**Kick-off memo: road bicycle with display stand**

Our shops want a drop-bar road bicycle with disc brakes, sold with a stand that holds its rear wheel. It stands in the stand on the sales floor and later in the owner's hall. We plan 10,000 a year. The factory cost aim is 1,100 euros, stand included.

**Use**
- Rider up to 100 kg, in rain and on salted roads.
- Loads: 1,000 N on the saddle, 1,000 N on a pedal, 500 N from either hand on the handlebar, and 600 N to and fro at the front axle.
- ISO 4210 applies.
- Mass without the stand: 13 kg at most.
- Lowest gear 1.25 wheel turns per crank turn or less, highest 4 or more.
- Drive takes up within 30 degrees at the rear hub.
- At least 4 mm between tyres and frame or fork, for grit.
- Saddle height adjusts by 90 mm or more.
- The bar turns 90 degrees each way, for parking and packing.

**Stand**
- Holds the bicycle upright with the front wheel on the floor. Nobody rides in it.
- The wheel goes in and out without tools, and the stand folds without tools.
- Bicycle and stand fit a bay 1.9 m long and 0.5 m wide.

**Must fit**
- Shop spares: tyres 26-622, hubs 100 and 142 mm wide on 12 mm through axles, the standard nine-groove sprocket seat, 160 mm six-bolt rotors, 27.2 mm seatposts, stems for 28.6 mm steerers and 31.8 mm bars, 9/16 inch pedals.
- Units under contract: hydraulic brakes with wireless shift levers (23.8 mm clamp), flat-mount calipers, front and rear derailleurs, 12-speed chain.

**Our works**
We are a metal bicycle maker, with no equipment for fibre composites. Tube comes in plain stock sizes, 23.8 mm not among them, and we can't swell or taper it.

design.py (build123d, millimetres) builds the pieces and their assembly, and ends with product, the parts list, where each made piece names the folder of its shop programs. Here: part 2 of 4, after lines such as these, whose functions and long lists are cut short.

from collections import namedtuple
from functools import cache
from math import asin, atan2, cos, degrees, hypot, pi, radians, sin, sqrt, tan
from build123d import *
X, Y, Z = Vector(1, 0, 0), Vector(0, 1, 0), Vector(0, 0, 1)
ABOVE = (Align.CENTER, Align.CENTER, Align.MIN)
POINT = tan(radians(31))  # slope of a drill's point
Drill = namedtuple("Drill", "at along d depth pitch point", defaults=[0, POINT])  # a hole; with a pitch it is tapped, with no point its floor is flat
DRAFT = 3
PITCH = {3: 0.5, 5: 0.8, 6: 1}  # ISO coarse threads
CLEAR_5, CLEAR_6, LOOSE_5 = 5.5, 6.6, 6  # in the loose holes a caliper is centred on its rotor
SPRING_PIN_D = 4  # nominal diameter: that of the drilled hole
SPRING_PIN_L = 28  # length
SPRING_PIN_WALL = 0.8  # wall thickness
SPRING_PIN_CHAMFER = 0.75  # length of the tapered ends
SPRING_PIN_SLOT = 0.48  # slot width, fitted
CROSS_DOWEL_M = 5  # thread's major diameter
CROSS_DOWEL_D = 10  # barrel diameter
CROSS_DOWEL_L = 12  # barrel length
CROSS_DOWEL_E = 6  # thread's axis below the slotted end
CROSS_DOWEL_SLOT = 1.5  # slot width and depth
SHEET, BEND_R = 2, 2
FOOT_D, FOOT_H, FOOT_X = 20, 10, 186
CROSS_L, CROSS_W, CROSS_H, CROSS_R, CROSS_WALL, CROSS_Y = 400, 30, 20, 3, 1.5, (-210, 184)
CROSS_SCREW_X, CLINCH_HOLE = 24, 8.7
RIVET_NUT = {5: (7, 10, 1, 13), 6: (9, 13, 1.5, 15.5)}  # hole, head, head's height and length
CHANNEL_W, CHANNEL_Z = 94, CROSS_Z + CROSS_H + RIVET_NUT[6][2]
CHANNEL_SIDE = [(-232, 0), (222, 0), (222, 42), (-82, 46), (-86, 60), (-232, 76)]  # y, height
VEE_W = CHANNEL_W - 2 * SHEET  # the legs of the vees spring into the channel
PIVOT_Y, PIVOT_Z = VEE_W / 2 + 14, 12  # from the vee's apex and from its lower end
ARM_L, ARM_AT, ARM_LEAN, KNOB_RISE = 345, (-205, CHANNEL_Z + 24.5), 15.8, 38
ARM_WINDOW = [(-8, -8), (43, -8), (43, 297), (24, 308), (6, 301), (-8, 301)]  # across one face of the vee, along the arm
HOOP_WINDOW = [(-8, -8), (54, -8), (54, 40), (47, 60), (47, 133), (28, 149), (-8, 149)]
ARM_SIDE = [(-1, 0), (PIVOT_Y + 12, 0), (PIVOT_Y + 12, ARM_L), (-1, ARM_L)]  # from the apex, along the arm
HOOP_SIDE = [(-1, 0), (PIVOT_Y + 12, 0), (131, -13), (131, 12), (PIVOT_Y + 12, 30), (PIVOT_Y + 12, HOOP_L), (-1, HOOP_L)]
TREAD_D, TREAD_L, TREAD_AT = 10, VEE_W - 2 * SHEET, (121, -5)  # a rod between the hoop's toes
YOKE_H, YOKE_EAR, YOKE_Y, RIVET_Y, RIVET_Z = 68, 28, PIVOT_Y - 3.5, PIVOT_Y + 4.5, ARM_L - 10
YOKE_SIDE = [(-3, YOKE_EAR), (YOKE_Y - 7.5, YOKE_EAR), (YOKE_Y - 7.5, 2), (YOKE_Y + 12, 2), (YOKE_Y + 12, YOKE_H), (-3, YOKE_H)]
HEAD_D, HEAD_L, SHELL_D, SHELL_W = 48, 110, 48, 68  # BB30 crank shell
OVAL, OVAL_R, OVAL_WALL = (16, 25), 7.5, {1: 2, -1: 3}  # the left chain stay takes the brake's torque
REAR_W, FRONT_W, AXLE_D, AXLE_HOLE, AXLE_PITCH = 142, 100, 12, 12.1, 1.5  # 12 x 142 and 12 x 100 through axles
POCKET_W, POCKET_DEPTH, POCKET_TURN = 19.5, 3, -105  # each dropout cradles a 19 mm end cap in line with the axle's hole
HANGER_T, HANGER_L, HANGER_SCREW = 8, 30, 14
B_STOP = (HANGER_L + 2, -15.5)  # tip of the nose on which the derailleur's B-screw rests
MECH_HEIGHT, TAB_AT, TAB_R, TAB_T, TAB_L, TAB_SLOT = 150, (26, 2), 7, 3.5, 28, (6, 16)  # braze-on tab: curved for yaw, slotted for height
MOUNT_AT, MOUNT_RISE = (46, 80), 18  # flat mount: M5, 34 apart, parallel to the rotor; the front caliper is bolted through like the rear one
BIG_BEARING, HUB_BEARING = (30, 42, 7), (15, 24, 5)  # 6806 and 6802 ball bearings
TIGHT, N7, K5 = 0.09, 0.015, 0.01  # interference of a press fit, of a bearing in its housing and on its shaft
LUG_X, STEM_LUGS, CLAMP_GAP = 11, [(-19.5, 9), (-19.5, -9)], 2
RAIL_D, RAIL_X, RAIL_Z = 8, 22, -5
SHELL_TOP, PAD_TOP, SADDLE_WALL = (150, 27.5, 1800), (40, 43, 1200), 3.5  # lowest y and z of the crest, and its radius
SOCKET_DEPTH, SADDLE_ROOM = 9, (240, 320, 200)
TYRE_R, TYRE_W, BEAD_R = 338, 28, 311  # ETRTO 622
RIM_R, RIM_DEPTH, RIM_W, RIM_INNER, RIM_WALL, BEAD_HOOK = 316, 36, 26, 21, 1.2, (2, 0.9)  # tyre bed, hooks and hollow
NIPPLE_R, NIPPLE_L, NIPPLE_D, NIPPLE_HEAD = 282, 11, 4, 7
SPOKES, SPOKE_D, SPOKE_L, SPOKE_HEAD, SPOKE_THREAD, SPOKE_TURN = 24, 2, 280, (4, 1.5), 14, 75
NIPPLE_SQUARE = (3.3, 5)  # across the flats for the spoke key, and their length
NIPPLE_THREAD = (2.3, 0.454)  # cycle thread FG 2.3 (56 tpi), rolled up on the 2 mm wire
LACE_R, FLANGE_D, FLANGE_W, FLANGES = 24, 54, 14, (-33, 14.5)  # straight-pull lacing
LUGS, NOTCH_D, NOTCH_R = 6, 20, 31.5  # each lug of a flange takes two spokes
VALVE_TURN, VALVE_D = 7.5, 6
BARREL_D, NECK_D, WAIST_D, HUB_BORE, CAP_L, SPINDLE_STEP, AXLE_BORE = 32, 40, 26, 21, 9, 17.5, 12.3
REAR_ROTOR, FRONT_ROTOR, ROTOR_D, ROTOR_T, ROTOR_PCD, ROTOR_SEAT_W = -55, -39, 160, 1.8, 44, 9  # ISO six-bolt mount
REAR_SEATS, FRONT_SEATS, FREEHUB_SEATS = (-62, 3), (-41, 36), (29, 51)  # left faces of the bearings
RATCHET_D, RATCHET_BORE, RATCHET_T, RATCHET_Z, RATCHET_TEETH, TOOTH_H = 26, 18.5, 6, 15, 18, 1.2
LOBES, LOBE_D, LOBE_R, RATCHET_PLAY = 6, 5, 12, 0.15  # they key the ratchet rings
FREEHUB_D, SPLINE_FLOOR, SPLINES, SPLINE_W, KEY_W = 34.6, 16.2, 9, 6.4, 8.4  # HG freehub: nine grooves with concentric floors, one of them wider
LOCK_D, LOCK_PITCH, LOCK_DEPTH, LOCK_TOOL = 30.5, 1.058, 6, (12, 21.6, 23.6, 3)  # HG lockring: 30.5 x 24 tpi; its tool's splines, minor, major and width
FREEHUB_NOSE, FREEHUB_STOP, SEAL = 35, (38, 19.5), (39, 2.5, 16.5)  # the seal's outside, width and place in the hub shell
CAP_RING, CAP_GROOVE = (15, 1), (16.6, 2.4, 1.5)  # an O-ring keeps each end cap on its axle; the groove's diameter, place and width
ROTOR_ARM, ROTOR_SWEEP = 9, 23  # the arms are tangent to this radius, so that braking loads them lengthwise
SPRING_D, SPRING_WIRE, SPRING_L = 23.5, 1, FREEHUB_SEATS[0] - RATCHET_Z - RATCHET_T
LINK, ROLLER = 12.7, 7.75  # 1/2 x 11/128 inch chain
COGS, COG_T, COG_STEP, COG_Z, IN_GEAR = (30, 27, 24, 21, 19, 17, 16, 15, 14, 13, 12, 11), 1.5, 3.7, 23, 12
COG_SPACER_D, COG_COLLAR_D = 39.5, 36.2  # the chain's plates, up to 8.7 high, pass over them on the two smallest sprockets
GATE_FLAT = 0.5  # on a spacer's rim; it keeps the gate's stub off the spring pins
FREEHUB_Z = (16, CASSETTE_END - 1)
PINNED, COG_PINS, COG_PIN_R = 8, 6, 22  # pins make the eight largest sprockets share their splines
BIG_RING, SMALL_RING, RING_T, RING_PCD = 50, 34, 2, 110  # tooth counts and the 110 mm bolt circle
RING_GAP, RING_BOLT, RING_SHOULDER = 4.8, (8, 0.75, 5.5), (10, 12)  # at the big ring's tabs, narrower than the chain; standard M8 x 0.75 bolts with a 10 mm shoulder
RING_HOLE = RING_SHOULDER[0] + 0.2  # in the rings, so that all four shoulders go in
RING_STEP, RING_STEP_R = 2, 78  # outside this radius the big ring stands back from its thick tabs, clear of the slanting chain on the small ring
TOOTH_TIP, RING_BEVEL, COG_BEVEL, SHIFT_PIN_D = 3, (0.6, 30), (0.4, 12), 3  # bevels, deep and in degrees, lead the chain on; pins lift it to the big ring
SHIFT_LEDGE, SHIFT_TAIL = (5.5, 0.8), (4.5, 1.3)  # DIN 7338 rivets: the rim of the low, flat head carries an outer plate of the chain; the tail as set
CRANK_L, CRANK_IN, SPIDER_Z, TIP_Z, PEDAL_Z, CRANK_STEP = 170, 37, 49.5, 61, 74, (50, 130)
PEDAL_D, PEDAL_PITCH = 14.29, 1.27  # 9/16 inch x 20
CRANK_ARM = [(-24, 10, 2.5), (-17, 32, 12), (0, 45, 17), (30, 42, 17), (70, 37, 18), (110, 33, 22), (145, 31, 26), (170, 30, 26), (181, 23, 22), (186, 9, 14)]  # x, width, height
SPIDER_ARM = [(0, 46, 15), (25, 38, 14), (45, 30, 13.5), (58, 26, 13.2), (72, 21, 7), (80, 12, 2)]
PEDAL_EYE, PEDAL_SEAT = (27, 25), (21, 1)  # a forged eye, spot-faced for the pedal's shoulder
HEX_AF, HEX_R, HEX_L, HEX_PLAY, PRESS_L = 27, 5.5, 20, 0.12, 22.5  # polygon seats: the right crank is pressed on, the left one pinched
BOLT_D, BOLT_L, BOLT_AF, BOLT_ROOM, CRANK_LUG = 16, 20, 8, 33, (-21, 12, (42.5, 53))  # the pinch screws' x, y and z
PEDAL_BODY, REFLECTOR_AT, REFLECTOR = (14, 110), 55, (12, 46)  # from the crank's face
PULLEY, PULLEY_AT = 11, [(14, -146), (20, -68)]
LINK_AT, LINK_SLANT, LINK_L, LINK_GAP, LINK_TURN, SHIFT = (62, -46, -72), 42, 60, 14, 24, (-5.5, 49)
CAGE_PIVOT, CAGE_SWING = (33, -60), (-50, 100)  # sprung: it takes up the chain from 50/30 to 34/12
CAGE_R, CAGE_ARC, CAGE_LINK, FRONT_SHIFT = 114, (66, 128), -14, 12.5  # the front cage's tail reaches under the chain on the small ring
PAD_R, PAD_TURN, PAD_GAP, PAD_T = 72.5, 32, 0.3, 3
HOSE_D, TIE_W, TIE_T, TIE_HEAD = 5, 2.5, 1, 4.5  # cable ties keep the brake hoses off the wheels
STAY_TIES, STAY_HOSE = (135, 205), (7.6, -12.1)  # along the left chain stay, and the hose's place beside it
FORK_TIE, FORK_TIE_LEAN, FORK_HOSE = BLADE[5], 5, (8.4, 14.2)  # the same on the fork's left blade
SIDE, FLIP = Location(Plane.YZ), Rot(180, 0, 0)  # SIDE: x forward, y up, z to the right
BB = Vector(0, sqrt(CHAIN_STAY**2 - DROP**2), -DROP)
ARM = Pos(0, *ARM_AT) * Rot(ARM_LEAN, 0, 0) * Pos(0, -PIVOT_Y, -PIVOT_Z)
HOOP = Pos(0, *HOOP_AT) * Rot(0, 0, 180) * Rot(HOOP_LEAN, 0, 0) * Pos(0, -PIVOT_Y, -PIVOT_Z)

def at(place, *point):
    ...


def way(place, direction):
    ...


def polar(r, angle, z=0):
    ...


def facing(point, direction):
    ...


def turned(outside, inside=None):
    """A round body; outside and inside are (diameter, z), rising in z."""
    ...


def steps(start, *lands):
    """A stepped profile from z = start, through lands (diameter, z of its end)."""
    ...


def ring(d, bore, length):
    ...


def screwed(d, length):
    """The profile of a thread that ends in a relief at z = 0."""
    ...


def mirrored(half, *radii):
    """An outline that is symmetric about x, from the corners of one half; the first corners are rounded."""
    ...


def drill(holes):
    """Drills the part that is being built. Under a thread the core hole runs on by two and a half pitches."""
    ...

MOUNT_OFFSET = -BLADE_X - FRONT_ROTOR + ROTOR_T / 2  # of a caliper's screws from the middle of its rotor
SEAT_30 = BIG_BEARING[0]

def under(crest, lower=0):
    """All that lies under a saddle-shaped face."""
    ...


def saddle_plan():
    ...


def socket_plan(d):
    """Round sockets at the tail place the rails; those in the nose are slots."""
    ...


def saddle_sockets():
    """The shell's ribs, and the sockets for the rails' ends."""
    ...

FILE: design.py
def make_saddle_shell():
    with BuildPart() as part:
        add(saddle_plan())
        add(under(SHELL_TOP), mode=Mode.INTERSECT)
        add(under(SHELL_TOP, SADDLE_WALL), mode=Mode.SUBTRACT)
        add(saddle_sockets())
        extrude(socket_plan(RAIL_D + 0.2), SOCKET_DEPTH, mode=Mode.SUBTRACT)
    return part.part


def saddle_dome():
    with BuildPart() as part:
        add(saddle_plan())
        add(under(PAD_TOP), mode=Mode.INTERSECT)
        fillet(part.faces().sort_by(Axis.Z)[-1].edges(), 8)
    return part.part


def make_saddle_pad():  # self-skinned foam
    with BuildPart() as part:
        add(saddle_dome())
        add(under(SHELL_TOP), mode=Mode.SUBTRACT)
    return part.part


# ---------------------------------------------------------------- wheels, about z
def lacing():
    """For each spoke of the rear wheel: its point in the flange, its seat in the rim and its direction."""
    for k in range(SPOKES):
        angle, lead = 360 / SPOKES * k, 1 if k % 4 < 2 else -1
        hub, rim = polar(LACE_R, angle - lead * SPOKE_TURN, FLANGES[k % 2] + 3 * lead), polar(NIPPLE_R, angle)
        yield hub, rim, (rim - hub).normalized()


HEAD_SEAT = 2  # from the spoke's point in the flange back to its head
HUB_SPOKE_HOLES = [hole for hub, _, to in lacing() for hole in (
    Drill(hub - to * 12, to, 4.2, 12 - HEAD_SEAT - 0.1 * POINT), Drill(hub - to * HEAD_SEAT, to, 2.4, 12))]
RIM_HOLES = [hole for _, rim, to in lacing() for hole in (
    Drill(rim + to * 32, -to, NIPPLE_HEAD + 0.5, 32 - POINT * (NIPPLE_HEAD + 0.5 - NIPPLE_D) / 2), Drill(rim + to * 2, -to, NIPPLE_D + 0.2, 6))] + [
    Drill(polar(RIM_R, VALVE_TURN), polar(-1, VALVE_TURN), VALVE_D + 0.5, RIM_DEPTH + 1)]
ROTOR_SCREWS = [polar(ROTOR_PCD / 2, 60 * k) for k in range(6)]
BEAD = [(RIM_R - BEAD_HOOK[0], RIM_INNER / 2), *[(r, RIM_INNER / 2 + BEAD_HOOK[1]) for r in (RIM_R - sum(BEAD_HOOK), BEAD_R)]]  # the tyre's bead under the rim's hook


def rim_section():
    """x is the radius, y runs across the wheel."""
    nose, half, bed = RIM_R - RIM_DEPTH, RIM_W / 2, BEAD_R - 2.5
    with BuildSketch() as section:
        add(mirrored([(nose, 7.5), (nose + 16, half), (RIM_R, half), (RIM_R, RIM_INNER / 2), *BEAD, (BEAD_R, 8), (bed, 6)], 5.5, 40))
        add(mirrored([(nose + 3, 6.8), (nose + 16.2, half - RIM_WALL), (BEAD_R - RIM_WALL, half - RIM_WALL), (BEAD_R - RIM_WALL, 8.4), (bed - RIM_WALL, 6.4)]), mode=Mode.SUBTRACT)
    return section.sketch


def make_rim():  # its welded butt joint is dressed flush
    with BuildPart() as part:
        revolve(Plane.XZ * rim_section(), Axis.Z)
        drill(RIM_HOLES)
    return part.part


def make_spoke():
    return turned(steps(-SPOKE_HEAD[1], (SPOKE_HEAD[0], 0), (SPOKE_D, SPOKE_L - SPOKE_THREAD), (NIPPLE_THREAD[0], SPOKE_L)))


def make_nipple():
    cone, (flats, length) = POINT * (NIPPLE_HEAD - NIPPLE_D) / 2, NIPPLE_SQUARE
    with BuildPart() as part:
        add(turned(steps(-NIPPLE_L, (NIPPLE_D, 0)) + [(NIPPLE_HEAD, cone), (NIPPLE_HEAD, 2), (NIPPLE_D, 3)], steps(-NIPPLE_L, (NIPPLE_THREAD[0], 3))))
        with BuildSketch(Plane.XY.offset(-NIPPLE_L)):
            Circle(NIPPLE_D)
            Rectangle(flats, flats, mode=Mode.SUBTRACT)
        extrude(amount=length, mode=Mode.SUBTRACT)
    return part.part


def make_tyre():
    foot = RIM_INNER / 2
    with BuildPart() as part:
        with BuildSketch(Plane.XZ):
            add(mirrored([(TYRE_R, 4.5), (TYRE_R - 9.5, TYRE_W / 2), (RIM_R + 4, TYRE_W / 2 - 0.5), (RIM_R + 0.2, foot), *BEAD], 8, 8))
            add(mirrored([(TYRE_R - 4, 4), (TYRE_R - 11, foot), (BEAD_R + 5, foot - 2), (BEAD_R, foot - 2)]), mode=Mode.SUBTRACT)
        revolve(axis=Axis.Z)
        with PolarLocations(TYRE_R - 4.75, 36), Locations(*[Location((0, 0, s * (TYRE_W / 4 + 2.25)), (0, -s * 45, 0)) * Rot(s * 12, 0, 0) for s in (1, -1)]):  # sipes
            Box(1.6, 20, 1.4, mode=Mode.SUBTRACT)
    return part.part


def make_inner_tube():
    with BuildPart() as part:
        revolve(Plane.XZ * mirrored([(TYRE_R - 4.2, 3.8), (TYRE_R - 11, RIM_INNER / 2 - 2.2), (BEAD_R, RIM_INNER / 2 - 2.2)]), Axis.Z)
        add(facing(polar(RIM_R, VALVE_TURN), polar(-1, VALVE_TURN)) * turned(steps(0, (VALVE_D, 52), (6.4, 64))))  # Presta valve and cap
    return part.part


def flange(z, before, after):
    return [(before, z - FLANGE_W / 2), (FLANGE_D, z + FLANGE_W / 2)] + ([after] if after else [])


SEAT_24, SEAT_W = HUB_BEARING[1] - N7, HUB_BEARING[2]
HUB_END = FLANGES[1] + FLANGE_W / 2
POCKET_Z = RATCHET_Z - RATCHET_T
REAR_HUB = (steps(REAR_SEATS[0], (BARREL_D, REAR_ROTOR), (FLANGE_D, REAR_ROTOR + ROTOR_SEAT_W), *flange(FLANGES[0], BARREL_D, (BARREL_D, 0)), *flange(FLANGES[1], NECK_D, None)),
            steps(REAR_SEATS[0], (SEAT_24, REAR_SEATS[0] + SEAT_W), (HUB_BORE, REAR_SEATS[1]), (SEAT_24, POCKET_Z), (RATCHET_D, RATCHET_Z - 1), (SEAL[0], HUB_END)))
FRONT_END = FRONT_SEATS[1] + SEAT_W
FRONT_HUB = (steps(FRONT_SEATS[0], (BARREL_D, FRONT_ROTOR), (FLANGE_D, FRONT_ROTOR + ROTOR_SEAT_W), *flange(-FLANGES[1], BARREL_D, None),
                   *flange(-FLANGES[0], WAIST_D, (BARREL_D, FRONT_END))),
             steps(FRONT_SEATS[0], (SEAT_24, FRONT_SEATS[0] + SEAT_W), (HUB_BORE, FRONT_SEATS[1]), (SEAT_24, FRONT_END)))
LUG_TURN = -SPOKE_TURN  # of the lugs on the rear hub's left flange; on the other flange they lie one spoke further on
REAR_NOTCHES = [(LUG_TURN, REAR_ROTOR, FLANGES[0] + FLANGE_W / 2), (LUG_TURN + 360 / SPOKES, HUB_END, FLANGES[1] - FLANGE_W / 2)]  # turn, from, to
FRONT_NOTCHES = [(-LUG_TURN - 360 / SPOKES, FRONT_ROTOR, FLANGE_W / 2 - FLANGES[1]), (-LUG_TURN, FRONT_END, -FLANGES[0] - FLANGE_W / 2)]
REAR_DISC, FRONT_DISC = Pos(0, 0, REAR_ROTOR) * Rot(0, 0, REAR_NOTCHES[0][0]), Pos(0, 0, FRONT_ROTOR) * Rot(0, 0, FRONT_NOTCHES[0][0])
REAR_HUB_HOLES, FRONT_HUB_HOLES = [
    [hole._replace(at=at(turn, hole.at), along=way(turn, hole.along)) for hole in HUB_SPOKE_HOLES] + [Drill(at(disc, p), Z, 5, ROTOR_SEAT_W + 2, PITCH[5]) for p in ROTOR_SCREWS]
    for turn, disc in ((Pos(), REAR_DISC), (FLIP, FRONT_DISC))]


def notch_centres(turn):
    return [polar(NOTCH_R, turn + 360 / LUGS * (k + 0.5)) for k in range(LUGS)]


def hub_shell(shape, notches, holes):
    with BuildPart() as part:
        add(turned(*shape))
        for turn, start, end in notches:
            with Locations(*[centre + Z * (start + end) / 2 for centre in notch_centres(turn)]):
                Cylinder(NOTCH_D / 2, abs(end - start), mode=Mode.SUBTRACT)
        drill(holes)
    return part.part


def lobed(play):
    """The outline of a ratchet ring, or with no play of its pocket."""
    with BuildSketch() as outline:
        Circle(RATCHET_D / 2 - play)
        with PolarLocations(LOBE_R, LOBES):
            Circle(LOBE_D / 2 - play)
    return outline.sketch


def make_rear_hub():
    with BuildPart() as part:
        add(hub_shell(REAR_HUB, REAR_NOTCHES, REAR_HUB_HOLES))
        extrude(Pos(0, 0, POCKET_Z) * lobed(0), RATCHET_T, mode=Mode.SUBTRACT)
    return part.part


def make_front_hub():
    return hub_shell(FRONT_HUB, FRONT_NOTCHES, FRONT_HUB_HOLES)


def hub_axle(start, seats, end):
    seat, slide = HUB_BEARING[0] + K5, HUB_BEARING[0] - 0.02
    lands = steps(start + 0.8, (seat, seats[0] + SEAT_W), (SPINDLE_STEP, seats[1]), (seat, seats[1] + SEAT_W))
    return [(seat - 0.8, start), *lands, (slide, seats[1] + SEAT_W + 2), (slide, end - 0.8), (slide - 0.8, end)], steps(start, (AXLE_BORE, end))


def end_cap(length):
    return [(SPINDLE_STEP, 0), (SPINDLE_STEP, 1), (19, 2), (19, length)], steps(0, (HUB_BEARING[0] + 0.1, length - 3), (AXLE_HOLE, length))


def grooved(cap):
    d, z, width = CAP_GROOVE
    with BuildPart() as part:
        add(turned(*cap))
        with Locations((0, 0, z)):
            Cylinder(d / 2, width, align=ABOVE, mode=Mode.SUBTRACT)
    return part.part


REAR_AXLE, FRONT_AXLE = hub_axle(-REAR_W / 2 + 4, REAR_SEATS, REAR_W / 2 - 7), hub_axle(-FRONT_W / 2 + 4, FRONT_SEATS, FRONT_W / 2 - 4)
END_CAP, DRIVE_CAP = end_cap(CAP_L), end_cap(REAR_W / 2 - FREEHUB_SEATS[1] - SEAT_W)
RATCHET_SLEEVE = ring(SPINDLE_STEP, 15.1, FREEHUB_SEATS[0] - REAR_SEATS[1] - SEAT_W)
FREEHUB_SLEEVE = ring(SPINDLE_STEP, 15.1, FREEHUB_SEATS[1] - FREEHUB_SEATS[0] - SEAT_W)

FREEHUB = ([(FREEHUB_NOSE - 1, FREEHUB_Z[0])] + steps(FREEHUB_Z[0] + 1, (FREEHUB_NOSE, FREEHUB_STOP[1]), (FREEHUB_STOP[0], COG_Z), (FREEHUB_D, FREEHUB_Z[1])),
           steps(FREEHUB_Z[0], (RATCHET_D, FREEHUB_SEATS[0]), (SEAT_24, FREEHUB_SEATS[0] + SEAT_W), (HUB_BORE, FREEHUB_SEATS[1]),
                 (SEAT_24, FREEHUB_SEATS[1] + SEAT_W), (LOCK_D - 1, FREEHUB_Z[1] - LOCK_DEPTH), (LOCK_D, FREEHUB_Z[1])))
LOBE_END = RATCHET_Z + RATCHET_T + 2
LOCKRING = screwed(LOCK_D, 5.5) + [(36, 0), (36, 1.8)], steps(-5.5, (LOCK_TOOL[1], 1.8))
COG_SPACER = ring(COG_SPACER_D, FREEHUB_D + 0.2, COG_STEP - COG_T)


def make_rear_axle():
    return turned(*REAR_AXLE)


def make_front_axle():
    return turned(*FRONT_AXLE)


def make_end_cap():
    return grooved(END_CAP)


def make_drive_cap():
    return grooved(DRIVE_CAP)


def make_ratchet_sleeve():
    return turned(*RATCHET_SLEEVE)


def make_freehub_sleeve():
    return turned(*FREEHUB_SLEEVE)


def make_sprocket_spacer():
    with BuildPart() as part:
        add(turned(*COG_SPACER))
        split(bisect_by=Plane.YZ.offset(COG_SPACER_D / 2 - GATE_FLAT), keep=Keep.BOTTOM)
    return part.part


def make_ratchet_spring():
    return turned(*ring(SPRING_D, SPRING_D - 2 * SPRING_WIRE, SPRING_L))


GROOVES = [(360 / SPLINES * k, SPLINE_W, 5) for k in range(SPLINES)] + [(0, KEY_W, 15)]  # turn, width at the floor, lean of the flanks
GROOVE_R = 2.5  # at their closed ends


def groove_slots():
    """A groove is two slots that overlap and lean apart, and two more widen the key: the turn of each, and its offset from there."""
    for turn, width, lean in GROOVES:
        flank = SPLINE_FLOOR * sin(asin(width / 2 / SPLINE_FLOOR) - radians(lean))
        for s in (1, -1):
            yield turn + s * lean, s * (flank - GROOVE_R)


def splined(play):
    with BuildSketch() as outline:
        Circle(FREEHUB_D / 2 + play)
        with Locations(*[Rot(0, 0, turn) * Pos(SPLINE_FLOOR, offset) for turn, offset in groove_slots()]):
            Rectangle(6, 2 * (GROOVE_R - play), mode=Mode.SUBTRACT)
        Circle(SPLINE_FLOOR + play)
    return outline.sketch


def make_freehub():
    length = 2 * (FREEHUB_Z[1] - COG_Z)
    with BuildPart() as grooves:
        for turn, offset in groove_slots():
            with BuildSketch(Plane(Rot(0, 0, turn) * Pos(SPLINE_FLOOR, offset, FREEHUB_Z[1]) * SIDE)):
                SlotCenterToCenter(length, 2 * GROOVE_R, rotation=90)
            extrude(amount=4, both=True)
        Cylinder(SPLINE_FLOOR, 2 * length, align=ABOVE, mode=Mode.SUBTRACT)
    with BuildPart() as part:
        add(turned(*FREEHUB))
        extrude(Pos(0, 0, FREEHUB_Z[0]) * lobed(0), LOBE_END - FREEHUB_Z[0], mode=Mode.SUBTRACT)
        add(grooves.part, mode=Mode.SUBTRACT)
    return part.part


def make_freehub_seal():
    d, width, _ = SEAL
    return turned(steps(0, (d + 0.1, width)), [(d - 2, 0), (FREEHUB_NOSE - 0.3, 1.2), (FREEHUB_NOSE - 0.3, 1.8), (d - 2, width)])


def make_o_ring(bore, cord):
    with BuildPart() as part:
        Torus((bore + cord) / 2, cord / 2)
    return part.part


def make_ratchet_ring():
    """Its saw teeth cross z = 0 at half their height."""
    with BuildPart() as tooth:
        with BuildSketch(Plane.YZ.offset(RATCHET_BORE / 2 - 1)):
            Polygon((0, -TOOTH_H / 2), (0, TOOTH_H / 2), (-0.3, TOOTH_H / 2), (-2.4, -TOOTH_H / 2), align=None)
        extrude(amount=8)
    with BuildPart() as part:
        with PolarLocations(0, RATCHET_TEETH):
            add(tooth.part)
        with Locations((0, 0, -RATCHET_T)):
            Cylinder(RATCHET_D, RATCHET_T - TOOTH_H / 2, align=ABOVE)
        extrude(lobed(RATCHET_PLAY), RATCHET_T, both=True, mode=Mode.INTERSECT)
        Cylinder(RATCHET_BORE / 2, 2 * RATCHET_T, mode=Mode.SUBTRACT)
    return part.part


def tool_splines():
    count, minor, major, width = LOCK_TOOL
    with BuildSketch() as outline:
        Circle(minor / 2)
        with PolarLocations(0, count // 2, angular_range=180):
            Rectangle(major, width)
    return outline.sketch


def make_lockring():
    with BuildPart() as part:
        add(turned(*LOCKRING))
        extrude(tool_splines(), 10, both=True, mode=Mode.SUBTRACT)
    return part.part


def rotor_outline():
    with BuildSketch() as windows:
        Circle(ROTOR_D / 2 - 15)
        Circle(29, mode=Mode.SUBTRACT)
        with PolarLocations(0, 6), Locations((ROTOR_D / 4, ROTOR_SWEEP)):
            Rectangle(ROTOR_D / 2, ROTOR_ARM, mode=Mode.SUBTRACT)
        fillet(windows.vertices().filter_by(lambda v: abs(v.Y) > 0.01), 3)
    with BuildSketch() as outline:
        Circle(ROTOR_D / 2)
        Circle(BARREL_D / 2 + 0.1, mode=Mode.SUBTRACT)
        add(windows.sketch, mode=Mode.SUBTRACT)
        with Locations(*ROTOR_SCREWS):
            Circle(2.65, mode=Mode.SUBTRACT)
        with PolarLocations(ROTOR_D / 2 - 7.5, 24):
            Circle(2.5, mode=Mode.SUBTRACT)
    return outline.sketch


def plate(outline, thickness):
    with BuildPart() as part:
        extrude(outline, thickness, dir=Z)
    return part.part


def make_rotor():
    return plate(rotor_outline(), ROTOR_T)


# ---------------------------------------------------------------- drive, about z
def pitch_r(teeth):
    return LINK / 2 / sin(pi / teeth)


def toothed(teeth, turn=0):
    """A chain wheel's outline, with a tooth gap on +x. The gaps have the narrow form of ISO 606, whose round flanks let the rollers swing in and out."""
    seat, bed, flank = ROLLER / 2 + 0.05, 140 - 90 / teeth, 0.12 * ROLLER * (teeth + 2)
    with BuildSketch() as gap:
        with BuildLine():
            arc = CenterArc((0, 0), seat, 180 - bed / 2, bed)
            flanks = [JernArc(arc @ end, arc % end * s, flank, -s * degrees(ROLLER / flank)) for end, s in ((0, -1), (1, 1))]
            Line(*[side @ 1 for side in flanks])
        make_face()
    with BuildSketch() as outline:
        Circle(pitch_r(teeth) + TOOTH_TIP)
        with PolarLocations(pitch_r(teeth), teeth, turn):
            add(gap.sketch, mode=Mode.SUBTRACT)
    return outline.sketch


def cog_z(teeth):
    return COG_Z + COGS.index(teeth) * COG_STEP


def bevels(teeth, thickness, bevel):
    """The profile (diameter, z) of a chain wheel whose teeth taper from both sides."""
    tip, (depth, angle) = 2 * (pitch_r(teeth) + TOOTH_TIP), bevel
    foot = tip - 2 * depth / tan(radians(angle))
    return [(foot, 0), (tip, depth), (tip, thickness - depth), (foot, thickness)]


def chain_wheel(outline, teeth, thickness, bevel):
    (foot, _), (tip, depth), *_ = bevels(teeth, thickness, bevel)
    with BuildPart() as part:
        extrude(outline, thickness, dir=Z)
        add(turned([(foot, 0), (foot + (tip - foot) * thickness / 2 / depth, thickness / 2), (foot, thickness)]), mode=Mode.INTERSECT)
    return part.part


COG_PIN_HOLES = [polar(COG_PIN_R, 360 / COG_PINS * k) for k in range(COG_PINS)]


def sprocket_outline(teeth):
    window = pitch_r(teeth) - 34
    middle = COG_PIN_R + 4.5 + window / 2
    with BuildSketch() as outline:
        add(toothed(teeth))
        add(splined(0.1), mode=Mode.SUBTRACT)
        if window > 8:
            with PolarLocations(middle, int(2 * pi * middle / (window + 6))):
                Circle(window / 2, mode=Mode.SUBTRACT)
        if teeth in COGS[:PINNED]:
            with Locations(*COG_PIN_HOLES):
                Circle(SPRING_PIN_D / 2, mode=Mode.SUBTRACT)
    return outline.sketch


def make_sprocket(teeth):
    return chain_wheel(sprocket_outline(teeth), teeth, COG_T, COG_BEVEL)


def make_top_sprocket():
    """The smallest sprocket reaches past the freehub's end, and has its spacer as a splined collar."""
    with BuildPart() as part:
        add(make_sprocket(COGS[-1]))
        with BuildSketch():
            Circle(COG_COLLAR_D / 2)
            add(splined(0.1), mode=Mode.SUBTRACT)
        extrude(amount=COG_T - COG_STEP)
    return part.part


RING_SCREWS = [polar(RING_PCD / 2, 45 + 90 * k) for k in range(4)]
SHIFT_PINS = [polar(pitch_r(BIG_RING) - 9, 18 + 90 * k) for k in range(4)]
RING_SPACER = ring(14, RING_SHOULDER[0] + 0.1, RING_GAP)
SMALL_RING_Z = SPIDER_Z - 2 * RING_T - RING_STEP - RING_GAP


def chainring_outline(teeth):
    opening, tab = (80, 24) if teeth == BIG_RING else (54, 18)
    with BuildSketch() as middle:
        Circle(opening)
        with PolarLocations(RING_PCD / 2 - 9 + 30, 4, 45):
            RectangleRounded(60, tab, 4, mode=Mode.SUBTRACT)
        fillet(middle.vertices().filter_by(lambda v: abs(hypot(v.X, v.Y) - opening) < 0.01 and abs(v.Y) > 1), 1.5)
    with BuildSketch() as outline:
        add(toothed(teeth))
        add(middle.sketch, mode=Mode.SUBTRACT)
        with Locations(*RING_SCREWS):
            Circle(RING_HOLE / 2, mode=Mode.SUBTRACT)
        if teeth == BIG_RING:
            with Locations(*SHIFT_PINS):
                Circle(SHIFT_PIN_D / 2 + 0.1, mode=Mode.SUBTRACT)
    return outline.sketch


def make_chainring(teeth):
    return chain_wheel(chainring_outline(teeth), teeth, RING_T, RING_BEVEL)


def make_big_chainring():
    """Its tabs are thicker than its rim; their ramps lead a falling chain on to the small ring."""
    top = RING_STEP_R - RING_STEP / tan(radians(RING_BEVEL[1]))
    with BuildPart() as part:
        extrude(chainring_outline(BIG_RING), RING_STEP, dir=-Z)
        add(turned([(2 * top, -RING_STEP), (2 * RING_STEP_R, 0)]), mode=Mode.INTERSECT)
        add(make_chainring(BIG_RING))
    return part.part


def make_shift_pin():
    (head, height), (tail, rise) = SHIFT_LEDGE, SHIFT_TAIL
    return turned(steps(-height, (head, 0), (SHIFT_PIN_D, RING_T), (tail, RING_T + rise)))


def make_chainring_screw():
    (d, _, thread), (shoulder, length) = RING_BOLT, RING_SHOULDER
    with BuildPart() as part:
        add(turned(steps(-length - thread, (d, -length), (shoulder - 0.05, 0), (13, 1.2)) + [(11.5, 1.8)]))
        with BuildSketch():
            RegularPolygon(2.5, 6, major_radius=False)
        extrude(amount=4, both=True, mode=Mode.SUBTRACT)
    return part.part


def ridge(rows):
    """A rounded ridge along x on the cranks' parting, through rows (x, width, height)."""
    with BuildPart() as part:
        for x, width, height in rows:
            with BuildSketch(Plane((x, 0, SPIDER_Z), x_dir=Y, z_dir=X)):
                with BuildLine():
                    arch = Spline((width / 2, -1), (0.35 * width, 0.72 * height), (0, height), (-0.35 * width, 0.72 * height), (-width / 2, -1),
                                  tangents=[(-0.1, 1), (-0.1, -1)])
                    Line(arch @ 1, arch @ 0)
                make_face()
        loft()
    return part.part


def behind_crank():
    """All that lies behind the crank's back, which steps out to clear the chain stay."""
    with BuildPart() as part:
        with BuildSketch(Plane.XZ):
            Polygon((-100, 10), (220, 10), (220, TIP_Z), (CRANK_STEP[1], TIP_Z), (CRANK_STEP[0], SPIDER_Z), (-100, SPIDER_Z), align=None)
        extrude(amount=100, both=True)
    return part.part


CRANK_BOSS = [(43, CRANK_IN - 1), (44.5, SPIDER_Z)]
PEDAL_FACE = Drill((CRANK_L, 0, PEDAL_Z + PEDAL_SEAT[1]), -Z, *PEDAL_SEAT, point=0)
PEDAL_HOLE = Drill((CRANK_L, 0, PEDAL_Z), -Z, PEDAL_D, PEDAL_Z - TIP_Z + 3, PEDAL_PITCH)  # right-handed in the right crank, left-handed in the left
SPIDER_HOLES = [hole for p in RING_SCREWS for hole in (Drill(p + Z * SPIDER_Z, Z, RING_SHOULDER[0], 1.5), Drill(p + Z * SPIDER_Z, Z, RING_BOLT[0], 7.5, RING_BOLT[1]))]
PINCH_SEATS = [Vector(*CRANK_LUG[:2], z) for z in CRANK_LUG[2]]
PINCH_FACES = [Drill(p + Y * 8, -Y, 9, 8, point=0) for p in PINCH_SEATS]
PINCH_HOLES = [hole for p in PINCH_SEATS for hole in (Drill(p, -Y, CLEAR_5, p.Y - 1), Drill(p - Y * p.Y, -Y, 5, p.Y + 4, PITCH[5]))]
BOLT_SEAT, PRESS_END = CRANK_IN + HEX_L + 1, CRANK_IN + PRESS_L + 0.5


@cache
def crank_forging(spider):
    top = PEDAL_Z + PEDAL_SEAT[1]
    with BuildPart() as part:
        add(ridge(CRANK_ARM))
        add(Pos(CRANK_L, 0, 0) * turned([(PEDAL_EYE[0], TIP_Z - 1), (PEDAL_EYE[1], top + 1)]))
        if spider:
            with PolarLocations(0, 4, 45):
                add(ridge(SPIDER_ARM))
        split(bisect_by=Plane.XY.offset(top), keep=Keep.BOTTOM)
        add(behind_crank(), mode=Mode.SUBTRACT)
        add(turned(CRANK_BOSS))
        if not spider:
            with BuildSketch(Plane.XY.offset(SPIDER_Z)), Locations((CRANK_LUG[0] + 4, 0)):  # lug for the pinch screws
                RectangleRounded(24, 2 * CRANK_LUG[1] + 4, 3)
            extrude(amount=SPIDER_Z - CRANK_IN, taper=DRAFT, both=True)
    return part.part


def polygon_seat(oversize=0):
    with BuildSketch() as outline:
        RegularPolygon((HEX_AF + oversize) / 2, 6, major_radius=False, rotation=30)
        fillet(outline.vertices(), HEX_R + oversize / 2)
    return outline.sketch


def crank(spider, depth):
    with BuildPart() as part:
        add(crank_forging(spider))
        split(bisect_by=Plane.XY.offset(CRANK_IN))
        extrude(polygon_seat(), depth, dir=Z, mode=Mode.SUBTRACT)
        drill([PEDAL_FACE, PEDAL_HOLE])
    return part.part


def make_right_crank():
    with BuildPart() as part:
        add(crank(True, PRESS_END))
        drill(SPIDER_HOLES)
    return part.part


def make_left_crank():
    with BuildPart() as part:
        add(crank(False, PEDAL_Z))
        with Locations((0, 0, BOLT_SEAT)):
            Cylinder(BOLT_ROOM / 2, 20, align=ABOVE, mode=Mode.SUBTRACT)
        with Locations((CRANK_LUG[0], 0, SPIDER_Z)):  # slit
            Box(HEX_AF, CLAMP_GAP, 40, mode=Mode.SUBTRACT)
        drill(PINCH_FACES + PINCH_HOLES)
    return part.part


SPINDLE_END = CRANK_IN + PRESS_L
BOLT_END = BOLT_L - CRANK_IN - HEX_L
CRANK_SPINDLE = (steps(-CRANK_IN - HEX_L, (SEAT_30 - 0.2, -CRANK_IN), (SEAT_30 + K5, SPINDLE_END)), steps(-CRANK_IN - HEX_L, (BOLT_D, BOLT_END), (BOLT_D - 1, SPINDLE_END)))
SPINDLE_SEATS = (1, TIGHT, PRESS_L), (-1, -HEX_PLAY, HEX_L)  # side, oversize, length
CRANK_SPACER = ring(34, SEAT_30 + 0.1, CRANK_IN - SHELL_W / 2 - 0.1)  # both cranks seat on the spindle, and spare the bearings
CRANK_BOLT = screwed(BOLT_D, BOLT_L) + [(BOLT_ROOM - 1, 0), (BOLT_ROOM - 1, 3)], steps(-BOLT_L, (BOLT_AF - 0.2, 3))


def make_crank_spacer():
    return turned(*CRANK_SPACER)


def make_chainring_spacer():
    return turned(*RING_SPACER)


def make_crank_spindle():
    with BuildPart() as part:
        add(turned(*CRANK_SPINDLE))
        for side, oversize, length in SPINDLE_SEATS:
            with BuildSketch(Plane.XY.offset(side * CRANK_IN)):
                Circle(SEAT_30)
                add(polygon_seat(oversize), mode=Mode.SUBTRACT)
            extrude(amount=side * length, mode=Mode.SUBTRACT)
    return part.part


def make_crank_bolt():
    with BuildPart() as part:
        add(turned(*CRANK_BOLT))
        with BuildSketch():
            RegularPolygon(BOLT_AF / 2, 6, major_radius=False)
        extrude(amount=20, both=True, mode=Mode.SUBTRACT)
    return part.part


def make_pedal_spindle():
    return turned(steps(-12, (PEDAL_D, 0), (18, 3)) + [(14, 6)] + steps(PEDAL_BODY[0] - 0.2, (14, PEDAL_BODY[0] - 0.1), (10, 96), (13, 102)))


def make_pedal_body():
    start, end = PEDAL_BODY
    with BuildPart() as part:
        with BuildSketch(Plane.XZ) as plan:
            Polygon((-16, start), (16, start), (42, start + 10), (42, end - 18), (26, end), (-26, end), (-42, end - 18), (-42, start + 10), align=None)
            fillet(plan.vertices(), 5)
            with Locations(*[(s * 22, z) for s in (1, -1) for z in (start + 29, start + 62)]):
                RectangleRounded(24, 27, 5, mode=Mode.SUBTRACT)
        extrude(amount=9, both=True)
        with Locations(*[Location((s * x, 0, z), (90, 0, 0)) for s in (1, -1) for x, z in ((38, 29), (38, 58), (38, 88), (22, 104))]):  # studs
            Cylinder(1.7, 23)
        with Locations(*[(s * 42, 0, REFLECTOR_AT) for s in (1, -1)]):
            Box(4, *REFLECTOR, mode=Mode.SUBTRACT)
        add(turned(steps(start, (10.1, 95.9), (14, end))), mode=Mode.SUBTRACT)
    return part.part


def make_reflector():
    with BuildPart() as part:
        Box(2, *REFLECTOR)
    return part.part


CHAIN_Z = cog_z(IN_GEAR) + COG_T / 2
CHAIN_WHEELS = [(Vector(BB.Y, BB.Z, SPIDER_Z - RING_T / 2), BIG_RING), (Vector(*PULLEY_AT[0], CHAIN_Z), PULLEY),
                (Vector(*PULLEY_AT[1], CHAIN_Z), -PULLEY), (Vector(0, 0, CHAIN_Z), IN_GEAR)]  # centre and teeth; minus: it turns backward


@cache
def chain_pins():
    """The chain's pins, clockwise from the chainring, and the angle of one pin on each wheel."""
    wheels = [(centre, teeth, pitch_r(teeth)) for centre, teeth in CHAIN_WHEELS]
    pairs = list(zip(wheels, wheels[1:] + wheels[:1]))
    normals = [90 + degrees(atan2((b - a).Y, (b - a).X) - asin((ra - rb) / hypot((b - a).X, (b - a).Y))) for (a, _, ra), (b, _, rb) in pairs]
    wraps = [(normals[k - 1] - normals[k]) % (360 if teeth > 0 else -360) * teeth / 360 for k, (_, teeth, _) in enumerate(wheels)]
    runs = [(a + polar(ra, n), b + polar(rb, n)) for ((a, _, ra), (b, _, rb)), n in zip(pairs, normals)]
    free = sum((end - start).length for start, end in runs)
    pitch = free / (2 * round((free / LINK + sum(wraps)) / 2) - sum(wraps))
    pins, phases, s = [], [], 0
    for k, (centre, teeth, r) in enumerate(wheels):
        phases.append(normals[k - 1] - s * 360 / teeth + (180 if teeth < 0 else 0))
        while s < wraps[k]:
            pins.append(centre + polar(r, normals[k - 1] - s * 360 / teeth))
            s += 1
        (start, end), s = runs[k], s - wraps[k]
        links = (end - start).length / pitch
        while s < links - 1e-6:
            across = min(max((s - 3) / (links - 6), 0), 1) if links > 6 else 0  # it leaves each wheel in that wheel's plane
            pins.append(start + (end - start) * (s / links) + Z * (end - start).Z * (across - s / links))
            s += 1
        s -= links
    return pins, phases


def make_chain():
    side, pins = mirrored([(-10.3, 2.2), (-LINK / 2, 4), (0, 2.7), (LINK / 2, 4), (10.3, 2.2)]), chain_pins()[0]
    with BuildPart() as inner:
        for s in (1, -1):
            extrude(Pos(0, 0, s * 1.1) * side, 0.75, dir=Z * s)
        with GridLocations(LINK, 0, 2, 1):  # rollers and pins
            Cylinder(ROLLER / 2 - 0.1, 2.2)
            Box(2.5, 2.5, 4.2)
    with BuildPart() as outer:
        for s in (1, -1):
            extrude(Pos(0, 0, s * 1.95) * side, 0.65, dir=Z * s)
    return Part() + [Plane((p + q) / 2, x_dir=q - p, z_dir=(q - p).cross(Z.cross(q - p))) * (outer if k % 2 else inner).part
                     for k, (p, q) in enumerate(zip(pins, pins[1:] + pins[:1]))]


def make_pulley():
    with BuildPart() as part:
        extrude(toothed(PULLEY), 0.95, both=True)
        Cylinder(9, 6.4)
        Cylinder(2.55, 7, mode=Mode.SUBTRACT)
    return part.part


LINKAGE = Pos(LINK_AT) * Rot(0, -LINK_SLANT, 0)  # x outward along the cassette's slope, z along the pivots
LINK_END = polar(LINK_L, 90 - LINK_TURN)
MECH_BOLT = polar(HANGER_L, POCKET_TURN, REAR_W / 2 + HANGER_T)
HANGER = Pos(0, 0, REAR_W / 2) * Rot(0, 0, POCKET_TURN)


def knuckle(pivot):
    """Two cheeks with the pins of both links."""
    with BuildPart() as part:
        for z in (-11, 7.1):
            with BuildSketch(Plane.XY.offset(z)):
                SlotCenterPoint(pivot + X * LINK_GAP / 2, pivot, 14)
            extrude(amount=3.9)
        with Locations(pivot, pivot + X * LINK_GAP):
            Cylinder(2, 22)
    return part.part

def make_derailleur_base():
    with BuildPart() as part:
        with BuildSketch(Plane.XY.offset(-9)):  # motor and battery
            Polygon((-22, -7), (-22, -21), (-8, -28), (14, -28), (28, -17), (28, -7), align=None)
        extrude(amount=28)
        chamfer(part.edges().filter_by(Plane.XY), 4)
        add(knuckle(Vector(0, 0)))
        with Locations((LINK_GAP / 2, -9, 0)):
            Box(24, 5, 22)
        with BuildSketch(Plane(LINKAGE.inverse() * SIDE).offset(MECH_BOLT.Z)):  # bracket
            SlotCenterPoint((MECH_BOLT.X - 19, MECH_BOLT.Y - 2), (MECH_BOLT.X, MECH_BOLT.Y), 17)
            SlotCenterPoint((-54, -42), (MECH_BOLT.X - 38, MECH_BOLT.Y - 4), 17)
            with Locations((MECH_BOLT.X, MECH_BOLT.Y)):
                Circle(5.05, mode=Mode.SUBTRACT)
        extrude(amount=6)
        with Locations(LINKAGE.inverse() * SIDE * HANGER * Pos(B_STOP[0], B_STOP[1] + 2.8, HANGER_T / 2)):  # B-screw in its lug
            Cylinder(1.7, 13, rotation=(0, -90, 0), align=ABOVE)
            with Locations((-6, -1, 3)):
                Box(6, 7.5, 12)
    return part.part


def make_derailleur_link():
    with BuildPart() as part:
        with BuildSketch():
            SlotCenterPoint((LINK_L / 2, 0), (0, 0), 9)
            with Locations((0, 0), (LINK_L, 0)):
                Circle(2.05, mode=Mode.SUBTRACT)
        extrude(amount=7, both=True)
        chamfer(part.edges().filter_by(GeomType.LINE).filter_by(Axis.X), 1.5)
    return part.part


def make_derailleur_cage():
    low, high = [Vector(p) for p in PULLEY_AT]
    with BuildPart() as part:
        for z in (-4.8, 3.3):
            with BuildSketch(Plane.XY.offset(CHAIN_Z + z)):
                SlotCenterPoint((low + high) / 2, high, 24)
                SlotCenterPoint(low - Y * 13, low, 14)
                with Locations(low):
                    Circle(17)
                SlotCenterPoint((low + high) / 2, (low + 2 * high) / 3, 11, mode=Mode.SUBTRACT)
            extrude(amount=1.5)
        with Locations(low + Z * CHAIN_Z, high + Z * CHAIN_Z, low - Y * 30 + Z * CHAIN_Z):  # pulley bolts and chain keeper
            Cylinder(2.5, 9.6)
        with Locations((*CAGE_PIVOT, CHAIN_Z + 3.3)):
            Cylinder(9, 1.5, align=ABOVE)
            Cylinder(4, 20, align=ABOVE)
            with Locations((0, 0, 18)):  # the head that keeps the pivot in the knuckle
                Cylinder(6, 2, align=ABOVE)
    return part.part


def make_derailleur_knuckle():
    linkage = SIDE.inverse() * LINKAGE
    with BuildPart() as part:
        add(linkage * knuckle(LINK_END))
        with Locations(linkage * Pos(LINK_END + Vector(LINK_GAP / 2, 13, 0))):
            Box(26, 14, 22)
        split(bisect_by=Plane.XY.offset(CHAIN_Z + 4.9))
        with Locations((*CAGE_PIVOT, CHAIN_Z + 4.9)):  # housing of the cage's spring and clutch
            Cylinder(11, 21, align=ABOVE)
            Cylinder(4.05, 18.5, align=ABOVE, mode=Mode.SUBTRACT)
            with Locations((0, 0, 16.3)):
                Cylinder(6.2, 2.2, align=ABOVE, mode=Mode.SUBTRACT)
    return part.part


MECH_NOSE = Vector(TAB_AT[1], MECH_HEIGHT, TAB_AT[0])
WASHER_FACE = TAB_R + TAB_T + 2


def make_front_derailleur():
    """About the crank axis, with y up the seat tube."""
    with BuildPart() as part:
        with BuildSketch(Plane.XY.offset(18)), Locations((MECH_NOSE.X - 18, MECH_HEIGHT - 7)):  # motor housing
            RectangleRounded(36, 34, 8)
        extrude(amount=19)
        fillet(part.faces().sort_by(Axis.Z)[-1].edges(), 4)
        with Locations(MECH_NOSE):  # the round nose that lies in the tab
            Cylinder(TAB_R, 18, rotation=(90, 0, 0))
            with Locations((-5, 0, 0)):
                Cylinder(2.5, 20, rotation=(0, 90, 0), align=ABOVE, mode=Mode.SUBTRACT)
        with Locations((CAGE_LINK, 135, 19)):  # room for the link
            Box(16.2, 10.2, 20, align=ABOVE, mode=Mode.SUBTRACT)
    return part.part


def make_tab_washer():
    with BuildPart() as part:
        add(turned(steps(TAB_R, (11, WASHER_FACE)), steps(TAB_R, (5.3, WASHER_FACE))))
        Cylinder(TAB_R + TAB_T, 20, rotation=(90, 0, 0), mode=Mode.SUBTRACT)
    return part.part


def make_front_cage():
    def arc(r, start, end):
        return Edge.make_three_point_arc(*[polar(r, angle) for angle in (start, (start + end) / 2, end)])

    with BuildPart() as part:
        with BuildSketch(Plane.YZ.offset(CAGE_LINK)):  # link
            Polygon((130, 32), (140, 32), (140, 47), (131, 56), (118, 56), (118, 43), (122, 43), (122, 45), (130, 51), align=None)
        extrude(amount=8, both=True)
        with BuildSketch(Plane.XY.offset(55)):
            SlotArc(arc(CAGE_R, *CAGE_ARC), 16)
        extrude(amount=1)
        with BuildSketch(Plane.XY.offset(43)):  # the deep inner plate lifts the chain off the small ring
            SlotArc(arc(CAGE_R, *CAGE_ARC), 16)
            SlotArc(arc(CAGE_R - 13, 88, CAGE_ARC[1] - 8), 28)
        extrude(amount=1)
        with Locations(polar(CAGE_R - 5.5, CAGE_ARC[1], 43)):
            Cylinder(2, 13, align=ABOVE)
    return part.part


# ---------------------------------------------------------------- brakes, about the axle, with the rotor's middle at z = 0
PAD_BACK = ROTOR_T / 2 + PAD_GAP + PAD_T
PAD_AT = polar(PAD_R, PAD_TURN)
PAD_SIDES = (1, Rot(0, 0, PAD_TURN)), (-1, Rot(0, 0, PAD_TURN) * FLIP)
FEET = [Vector(x, MOUNT_RISE, MOUNT_OFFSET) for x in MOUNT_AT]


def make_caliper():
    with BuildPart() as part:
        with BuildSketch():
            with Locations(PAD_AT):
                Circle(17)
                with Locations(polar(13, PAD_TURN)):
                    RectangleRounded(26, 44, 9, rotation=PAD_TURN)
        extrude(amount=15, both=True)
        chamfer(part.edges().group_by(Axis.Z)[-1] + part.edges().group_by(Axis.Z)[0], 2)
        with BuildSketch(Plane.XZ.offset(-MOUNT_RISE)):  # foot
            a, b = [Vector(p.X, p.Z) for p in FEET]
            SlotCenterPoint((a + b) / 2, a, 13)
        extrude(amount=-12)
        Cylinder(ROTOR_D / 2 + 2, 2 * PAD_BACK, mode=Mode.SUBTRACT)
        with Locations(PAD_AT):
            Cylinder(9, 2 * PAD_BACK + 12, mode=Mode.SUBTRACT)
        with Locations(*[facing(p, Y) for p in FEET]):
            Cylinder(2.5, 10, align=ABOVE, mode=Mode.SUBTRACT)
    return part.part


def make_brake_pad():
    with BuildPart() as part:
        with BuildSketch():
            RectangleRounded(16, 26, 3)
        extrude(amount=-PAD_T)
        Cylinder(8.95, 6, align=ABOVE)  # piston
    return part.part


def cable_tie(section, hose):
    """Drawn tight round a section and the hose beside it; its head lies on the hose."""
    with BuildSketch() as loop:
        add(section)
        with Locations(hose):
            Circle(HOSE_D / 2)
        make_hull()
    with BuildPart() as part:
        extrude(offset(loop.sketch, TIE_T), TIE_W / 2, both=True)
        with Locations(Vector(hose) + Vector(hose).normalized() * (HOSE_D + TIE_HEAD) / 2):
            Box(TIE_HEAD, TIE_HEAD, TIE_HEAD)
        extrude(loop.sketch, TIE_HEAD, both=True, mode=Mode.SUBTRACT)
    return part.part


def make_stay_tie():
    return cable_tie(RectangleRounded(*OVAL, OVAL_R), STAY_HOSE)


def make_fork_tie():
    return cable_tie(Ellipse(*[size / 2 + 0.1 for size in FORK_TIE[2:]]), FORK_HOSE)


# ---------------------------------------------------------------- stand
CHANNEL_HOLES = [(p.Y, p.Z - CHANNEL_Z) for p in (at(ARM, 0, PIVOT_Y, PIVOT_Z), at(ARM, 0, PIVOT_Y, PIVOT_Z + KNOB_RISE), at(HOOP, 0, PIVOT_Y, PIVOT_Z))]
FLOOR_HOLES = [(s * CROSS_SCREW_X, y) for y in CROSS_Y for s in (1, -1)]
CROSS_HOLES = [Drill((s * x, 0, z), to, RIVET_NUT[6][0], 3) for s in (1, -1) for x, z, to in ((FOOT_X, 0, Z), (CROSS_SCREW_X, CROSS_H, -Z))]


def side_outline(corners, holes):
    with BuildSketch() as outline:
        Polygon(*corners, align=None)
        fillet(outline.vertices().filter_by(lambda v: v.X > PIVOT_Y if corners is not CHANNEL_SIDE else v.Y > 0), 4)
        for y, z, d in holes:
            with Locations((y, z)):
                Circle(d / 2, mode=Mode.SUBTRACT)
    return outline.sketch


def channel_side():
    return side_outline(CHANNEL_SIDE, [(y, z, CLEAR_6) for y, z in CHANNEL_HOLES])


def arm_side():
    return side_outline(ARM_SIDE, [(PIVOT_Y, PIVOT_Z, CLEAR_6), (PIVOT_Y, PIVOT_Z + KNOB_RISE, CLINCH_HOLE), (RIVET_Y, RIVET_Z, 5.2)])


def hoop_side():
    return side_outline(HOOP_SIDE, [(PIVOT_Y, PIVOT_Z, CLEAR_6)])


def yoke_side():
    return side_outline(YOKE_SIDE, [(YOKE_Y, PIVOT_Z, 5.2)])


def strip(*corners):
    """The section of a bent sheet, from the corners of its middle line."""
    with BuildSketch() as section:
        with BuildLine():
            FilletPolyline(*corners, radius=BEND_R + SHEET / 2)
        trace(line_width=SHEET)
    return section.sketch


def window(corners):
    with BuildSketch() as outline:
        Polygon(*corners, align=None)
        fillet(outline.vertices().filter_by(lambda v: v.X > 20 and v.Y > 0), 8)
    return outline.sketch


def vee(width, side, opening=None):
    """A channel along z whose back is a 90 degree vee; its apex lies on the z axis."""
    half = (width - SHEET) / 2
    with BuildPart() as part:
        extrude(strip((-half, 150), (-half, half), (0, 0), (half, half), (half, 150)), ARM_L, dir=Z, both=True)
        extrude(Plane.YZ * side, width, both=True, mode=Mode.INTERSECT)
        for s in (1, -1) if opening else ():
            extrude(Plane((0, 0, 0), x_dir=(s, 1, 0), z_dir=(1, -s, 0)) * window(opening), 9, both=True, mode=Mode.SUBTRACT)
    return part.part


def make_stand_arm():
    return vee(VEE_W, arm_side(), ARM_WINDOW)


def make_stand_hoop():
    return vee(VEE_W, hoop_side(), HOOP_WINDOW)


def make_hoop_tread():
    return turned(steps(-TREAD_L / 2, (TREAD_D, TREAD_L / 2)))


def make_stand_yoke():
    return vee(CHANNEL_W, yoke_side())


def make_stand_channel():
    half = (CHANNEL_W - SHEET) / 2
    with BuildPart() as part:
        extrude(Plane.XZ * strip((-half, 90), (-half, SHEET / 2), (half, SHEET / 2), (half, 90)), 250, both=True)
        extrude(Plane.YZ * channel_side(), CHANNEL_W, both=True, mode=Mode.INTERSECT)
        with Locations(*FLOOR_HOLES):
            Cylinder(CLEAR_6 / 2, 10, mode=Mode.SUBTRACT)
    return part.part


def make_cross_tube():
    with BuildPart() as part:
        with BuildSketch(Plane.YZ), Locations((0, CROSS_H / 2)):
            RectangleRounded(CROSS_W, CROSS_H, CROSS_R)
            RectangleRounded(CROSS_W - 2 * CROSS_WALL, CROSS_H - 2 * CROSS_WALL, CROSS_R - CROSS_WALL, mode=Mode.SUBTRACT)
        extrude(amount=CROSS_L / 2, both=True)
        drill(CROSS_HOLES)
    return part.part


# ---------------------------------------------------------------- standard parts
def make_screw(d, length, head, height, key, button=False):
    with BuildPart() as part:
        top = [(head, height / 5), (0.8 * head, 0.65 * height), (0.5 * head, height)] if button else [(head, 0.9 * height), (0.9 * head, height)]
        add(turned([(0.8 * d, -length), (d, 0.1 * d - length), (d, 0), (head, 0)] + top))
        with BuildSketch(Plane.XY.offset(height)):
            RegularPolygon(key / 2, 6, major_radius=False)
        extrude(amount=-0.55 * height, mode=Mode.SUBTRACT)
    return part.part


@cache
def make_cap_screw(d, length):  # ISO 4762
    return make_screw(d, length, *{3: (5.5, 3, 2.5), 5: (8.5, 5, 4), 6: (10, 6, 5)}[d])


@cache
def make_button_screw(d, length):  # ISO 7380
    return make_screw(d, length, *{5: (9.5, 2.75, 3), 6: (10.5, 3.3, 4)}[d], button=True)


def make_lock_nut():  # ISO 7040 M6
    with BuildPart() as part:
        with BuildSketch():
            RegularPolygon(5, 6, major_radius=False)
        extrude(amount=5.2)
        Cylinder(4.7, 7, align=ABOVE)
        Cylinder(3, 14, mode=Mode.SUBTRACT)
    return part.part


def make_rivet_nut(d):
    hole, head, height, length = RIVET_NUT[d]
    return turned(steps(height - length, (hole - 0.1, 0), (head, height)), steps(height - length, (d, height - length + d + 0.5), (d + 0.6, height)))


def make_rivet(d, grip):
    head = [(1.74 * d, 0), (1.4 * d, 0.34 * d), (0.6 * d, 0.6 * d)]
    return turned([(size, -grip - z) for size, z in head[::-1]] + steps(-grip, (d, 0)) + head)


def make_spring_pin_pin():
    with BuildPart() as pin:
        with Locations((0, 0, -SPRING_PIN_L / 2)):
            Cylinder(SPRING_PIN_D / 2, SPRING_PIN_L)
            chamfer(pin.edges().filter_by(GeomType.CIRCLE), SPRING_PIN_CHAMFER, 0.5 * SPRING_PIN_WALL)
            Cylinder(SPRING_PIN_D / 2 - SPRING_PIN_WALL, SPRING_PIN_L, mode=Mode.SUBTRACT)
        with Locations((0, -SPRING_PIN_D / 2, -SPRING_PIN_L / 2)):
            Box(SPRING_PIN_SLOT, SPRING_PIN_D, SPRING_PIN_L, mode=Mode.SUBTRACT)
    return pin.part


def make_cross_dowel_barrel():
    with BuildPart() as barrel:
        Cylinder(CROSS_DOWEL_D / 2, CROSS_DOWEL_L, align=(Align.CENTER, Align.CENTER, Align.MAX))
        chamfer(barrel.edges().filter_by(GeomType.CIRCLE), 0.5)
        with Locations(Location((0, 0, -CROSS_DOWEL_E), (0, 90, 0))):  # the cross thread
            Cylinder(CROSS_DOWEL_M / 2, 2 * CROSS_DOWEL_D, mode=Mode.SUBTRACT)
        Box(2 * CROSS_DOWEL_D, CROSS_DOWEL_SLOT, 2 * CROSS_DOWEL_SLOT, mode=Mode.SUBTRACT)  # the slot shows which way the thread runs
    return barrel.part


def make_bearing_ring(size, outer, cone=0):
    bore, d, width = size
    gap = bore + 0.35 * (d - bore) + (0.1 if outer else -0.1)
    balls = [(gap, width / 2 - 1.5), (gap + 3, width / 2), (gap, width / 2 + 1.5)] if size == BIG_BEARING else []
    track = [(gap, 0), *balls, (gap, width)]
    if outer:
        return turned(steps(0, (d, width)), track)
    return turned(track, [(bore, 0), (bore, width - cone), (bore + 2 * cone, width)] if cone else steps(0, (bore, width)))


def make_knob():
    with BuildPart() as part:
        with BuildSketch(Plane.XY.offset(10)) as star:
            Circle(16)
            with PolarLocations(18, 7):
                Circle(4.8, mode=Mode.SUBTRACT)
            fillet(star.vertices(), 2)
        extrude(amount=11)
        fillet(part.faces().sort_by(Axis.Z)[-1].edges(), 1.5)
        add(turned(steps(-12, (6, 0), (12, 10))))
    return part.part


def make_tube_plug():
    with BuildPart() as part:
        with BuildSketch():
            RectangleRounded(CROSS_W, CROSS_H, CROSS_R)
        extrude(amount=4)
        fillet(part.faces().sort_by(Axis.Z)[-1].edges(), 1.5)
        for inset, z, length in ((CROSS_WALL + 1.2, 0, 9), *[(CROSS_WALL, z, 1) for z in (-2, -5, -8)]):  # sleeve and ribs
            with BuildSketch(Plane.XY.offset(z)):
                RectangleRounded(CROSS_W - 2 * inset, CROSS_H - 2 * inset, CROSS_R - CROSS_WALL)
                Rectangle(CROSS_W - 8, CROSS_H - 8, mode=Mode.SUBTRACT)
            extrude(amount=-length)
    return part.part

def make_foot():
    return turned([(FOOT_D - 5, -FOOT_H), (FOOT_D - 3, 1 - FOOT_H), (FOOT_D, 0), (6, 0), (6, 15)])
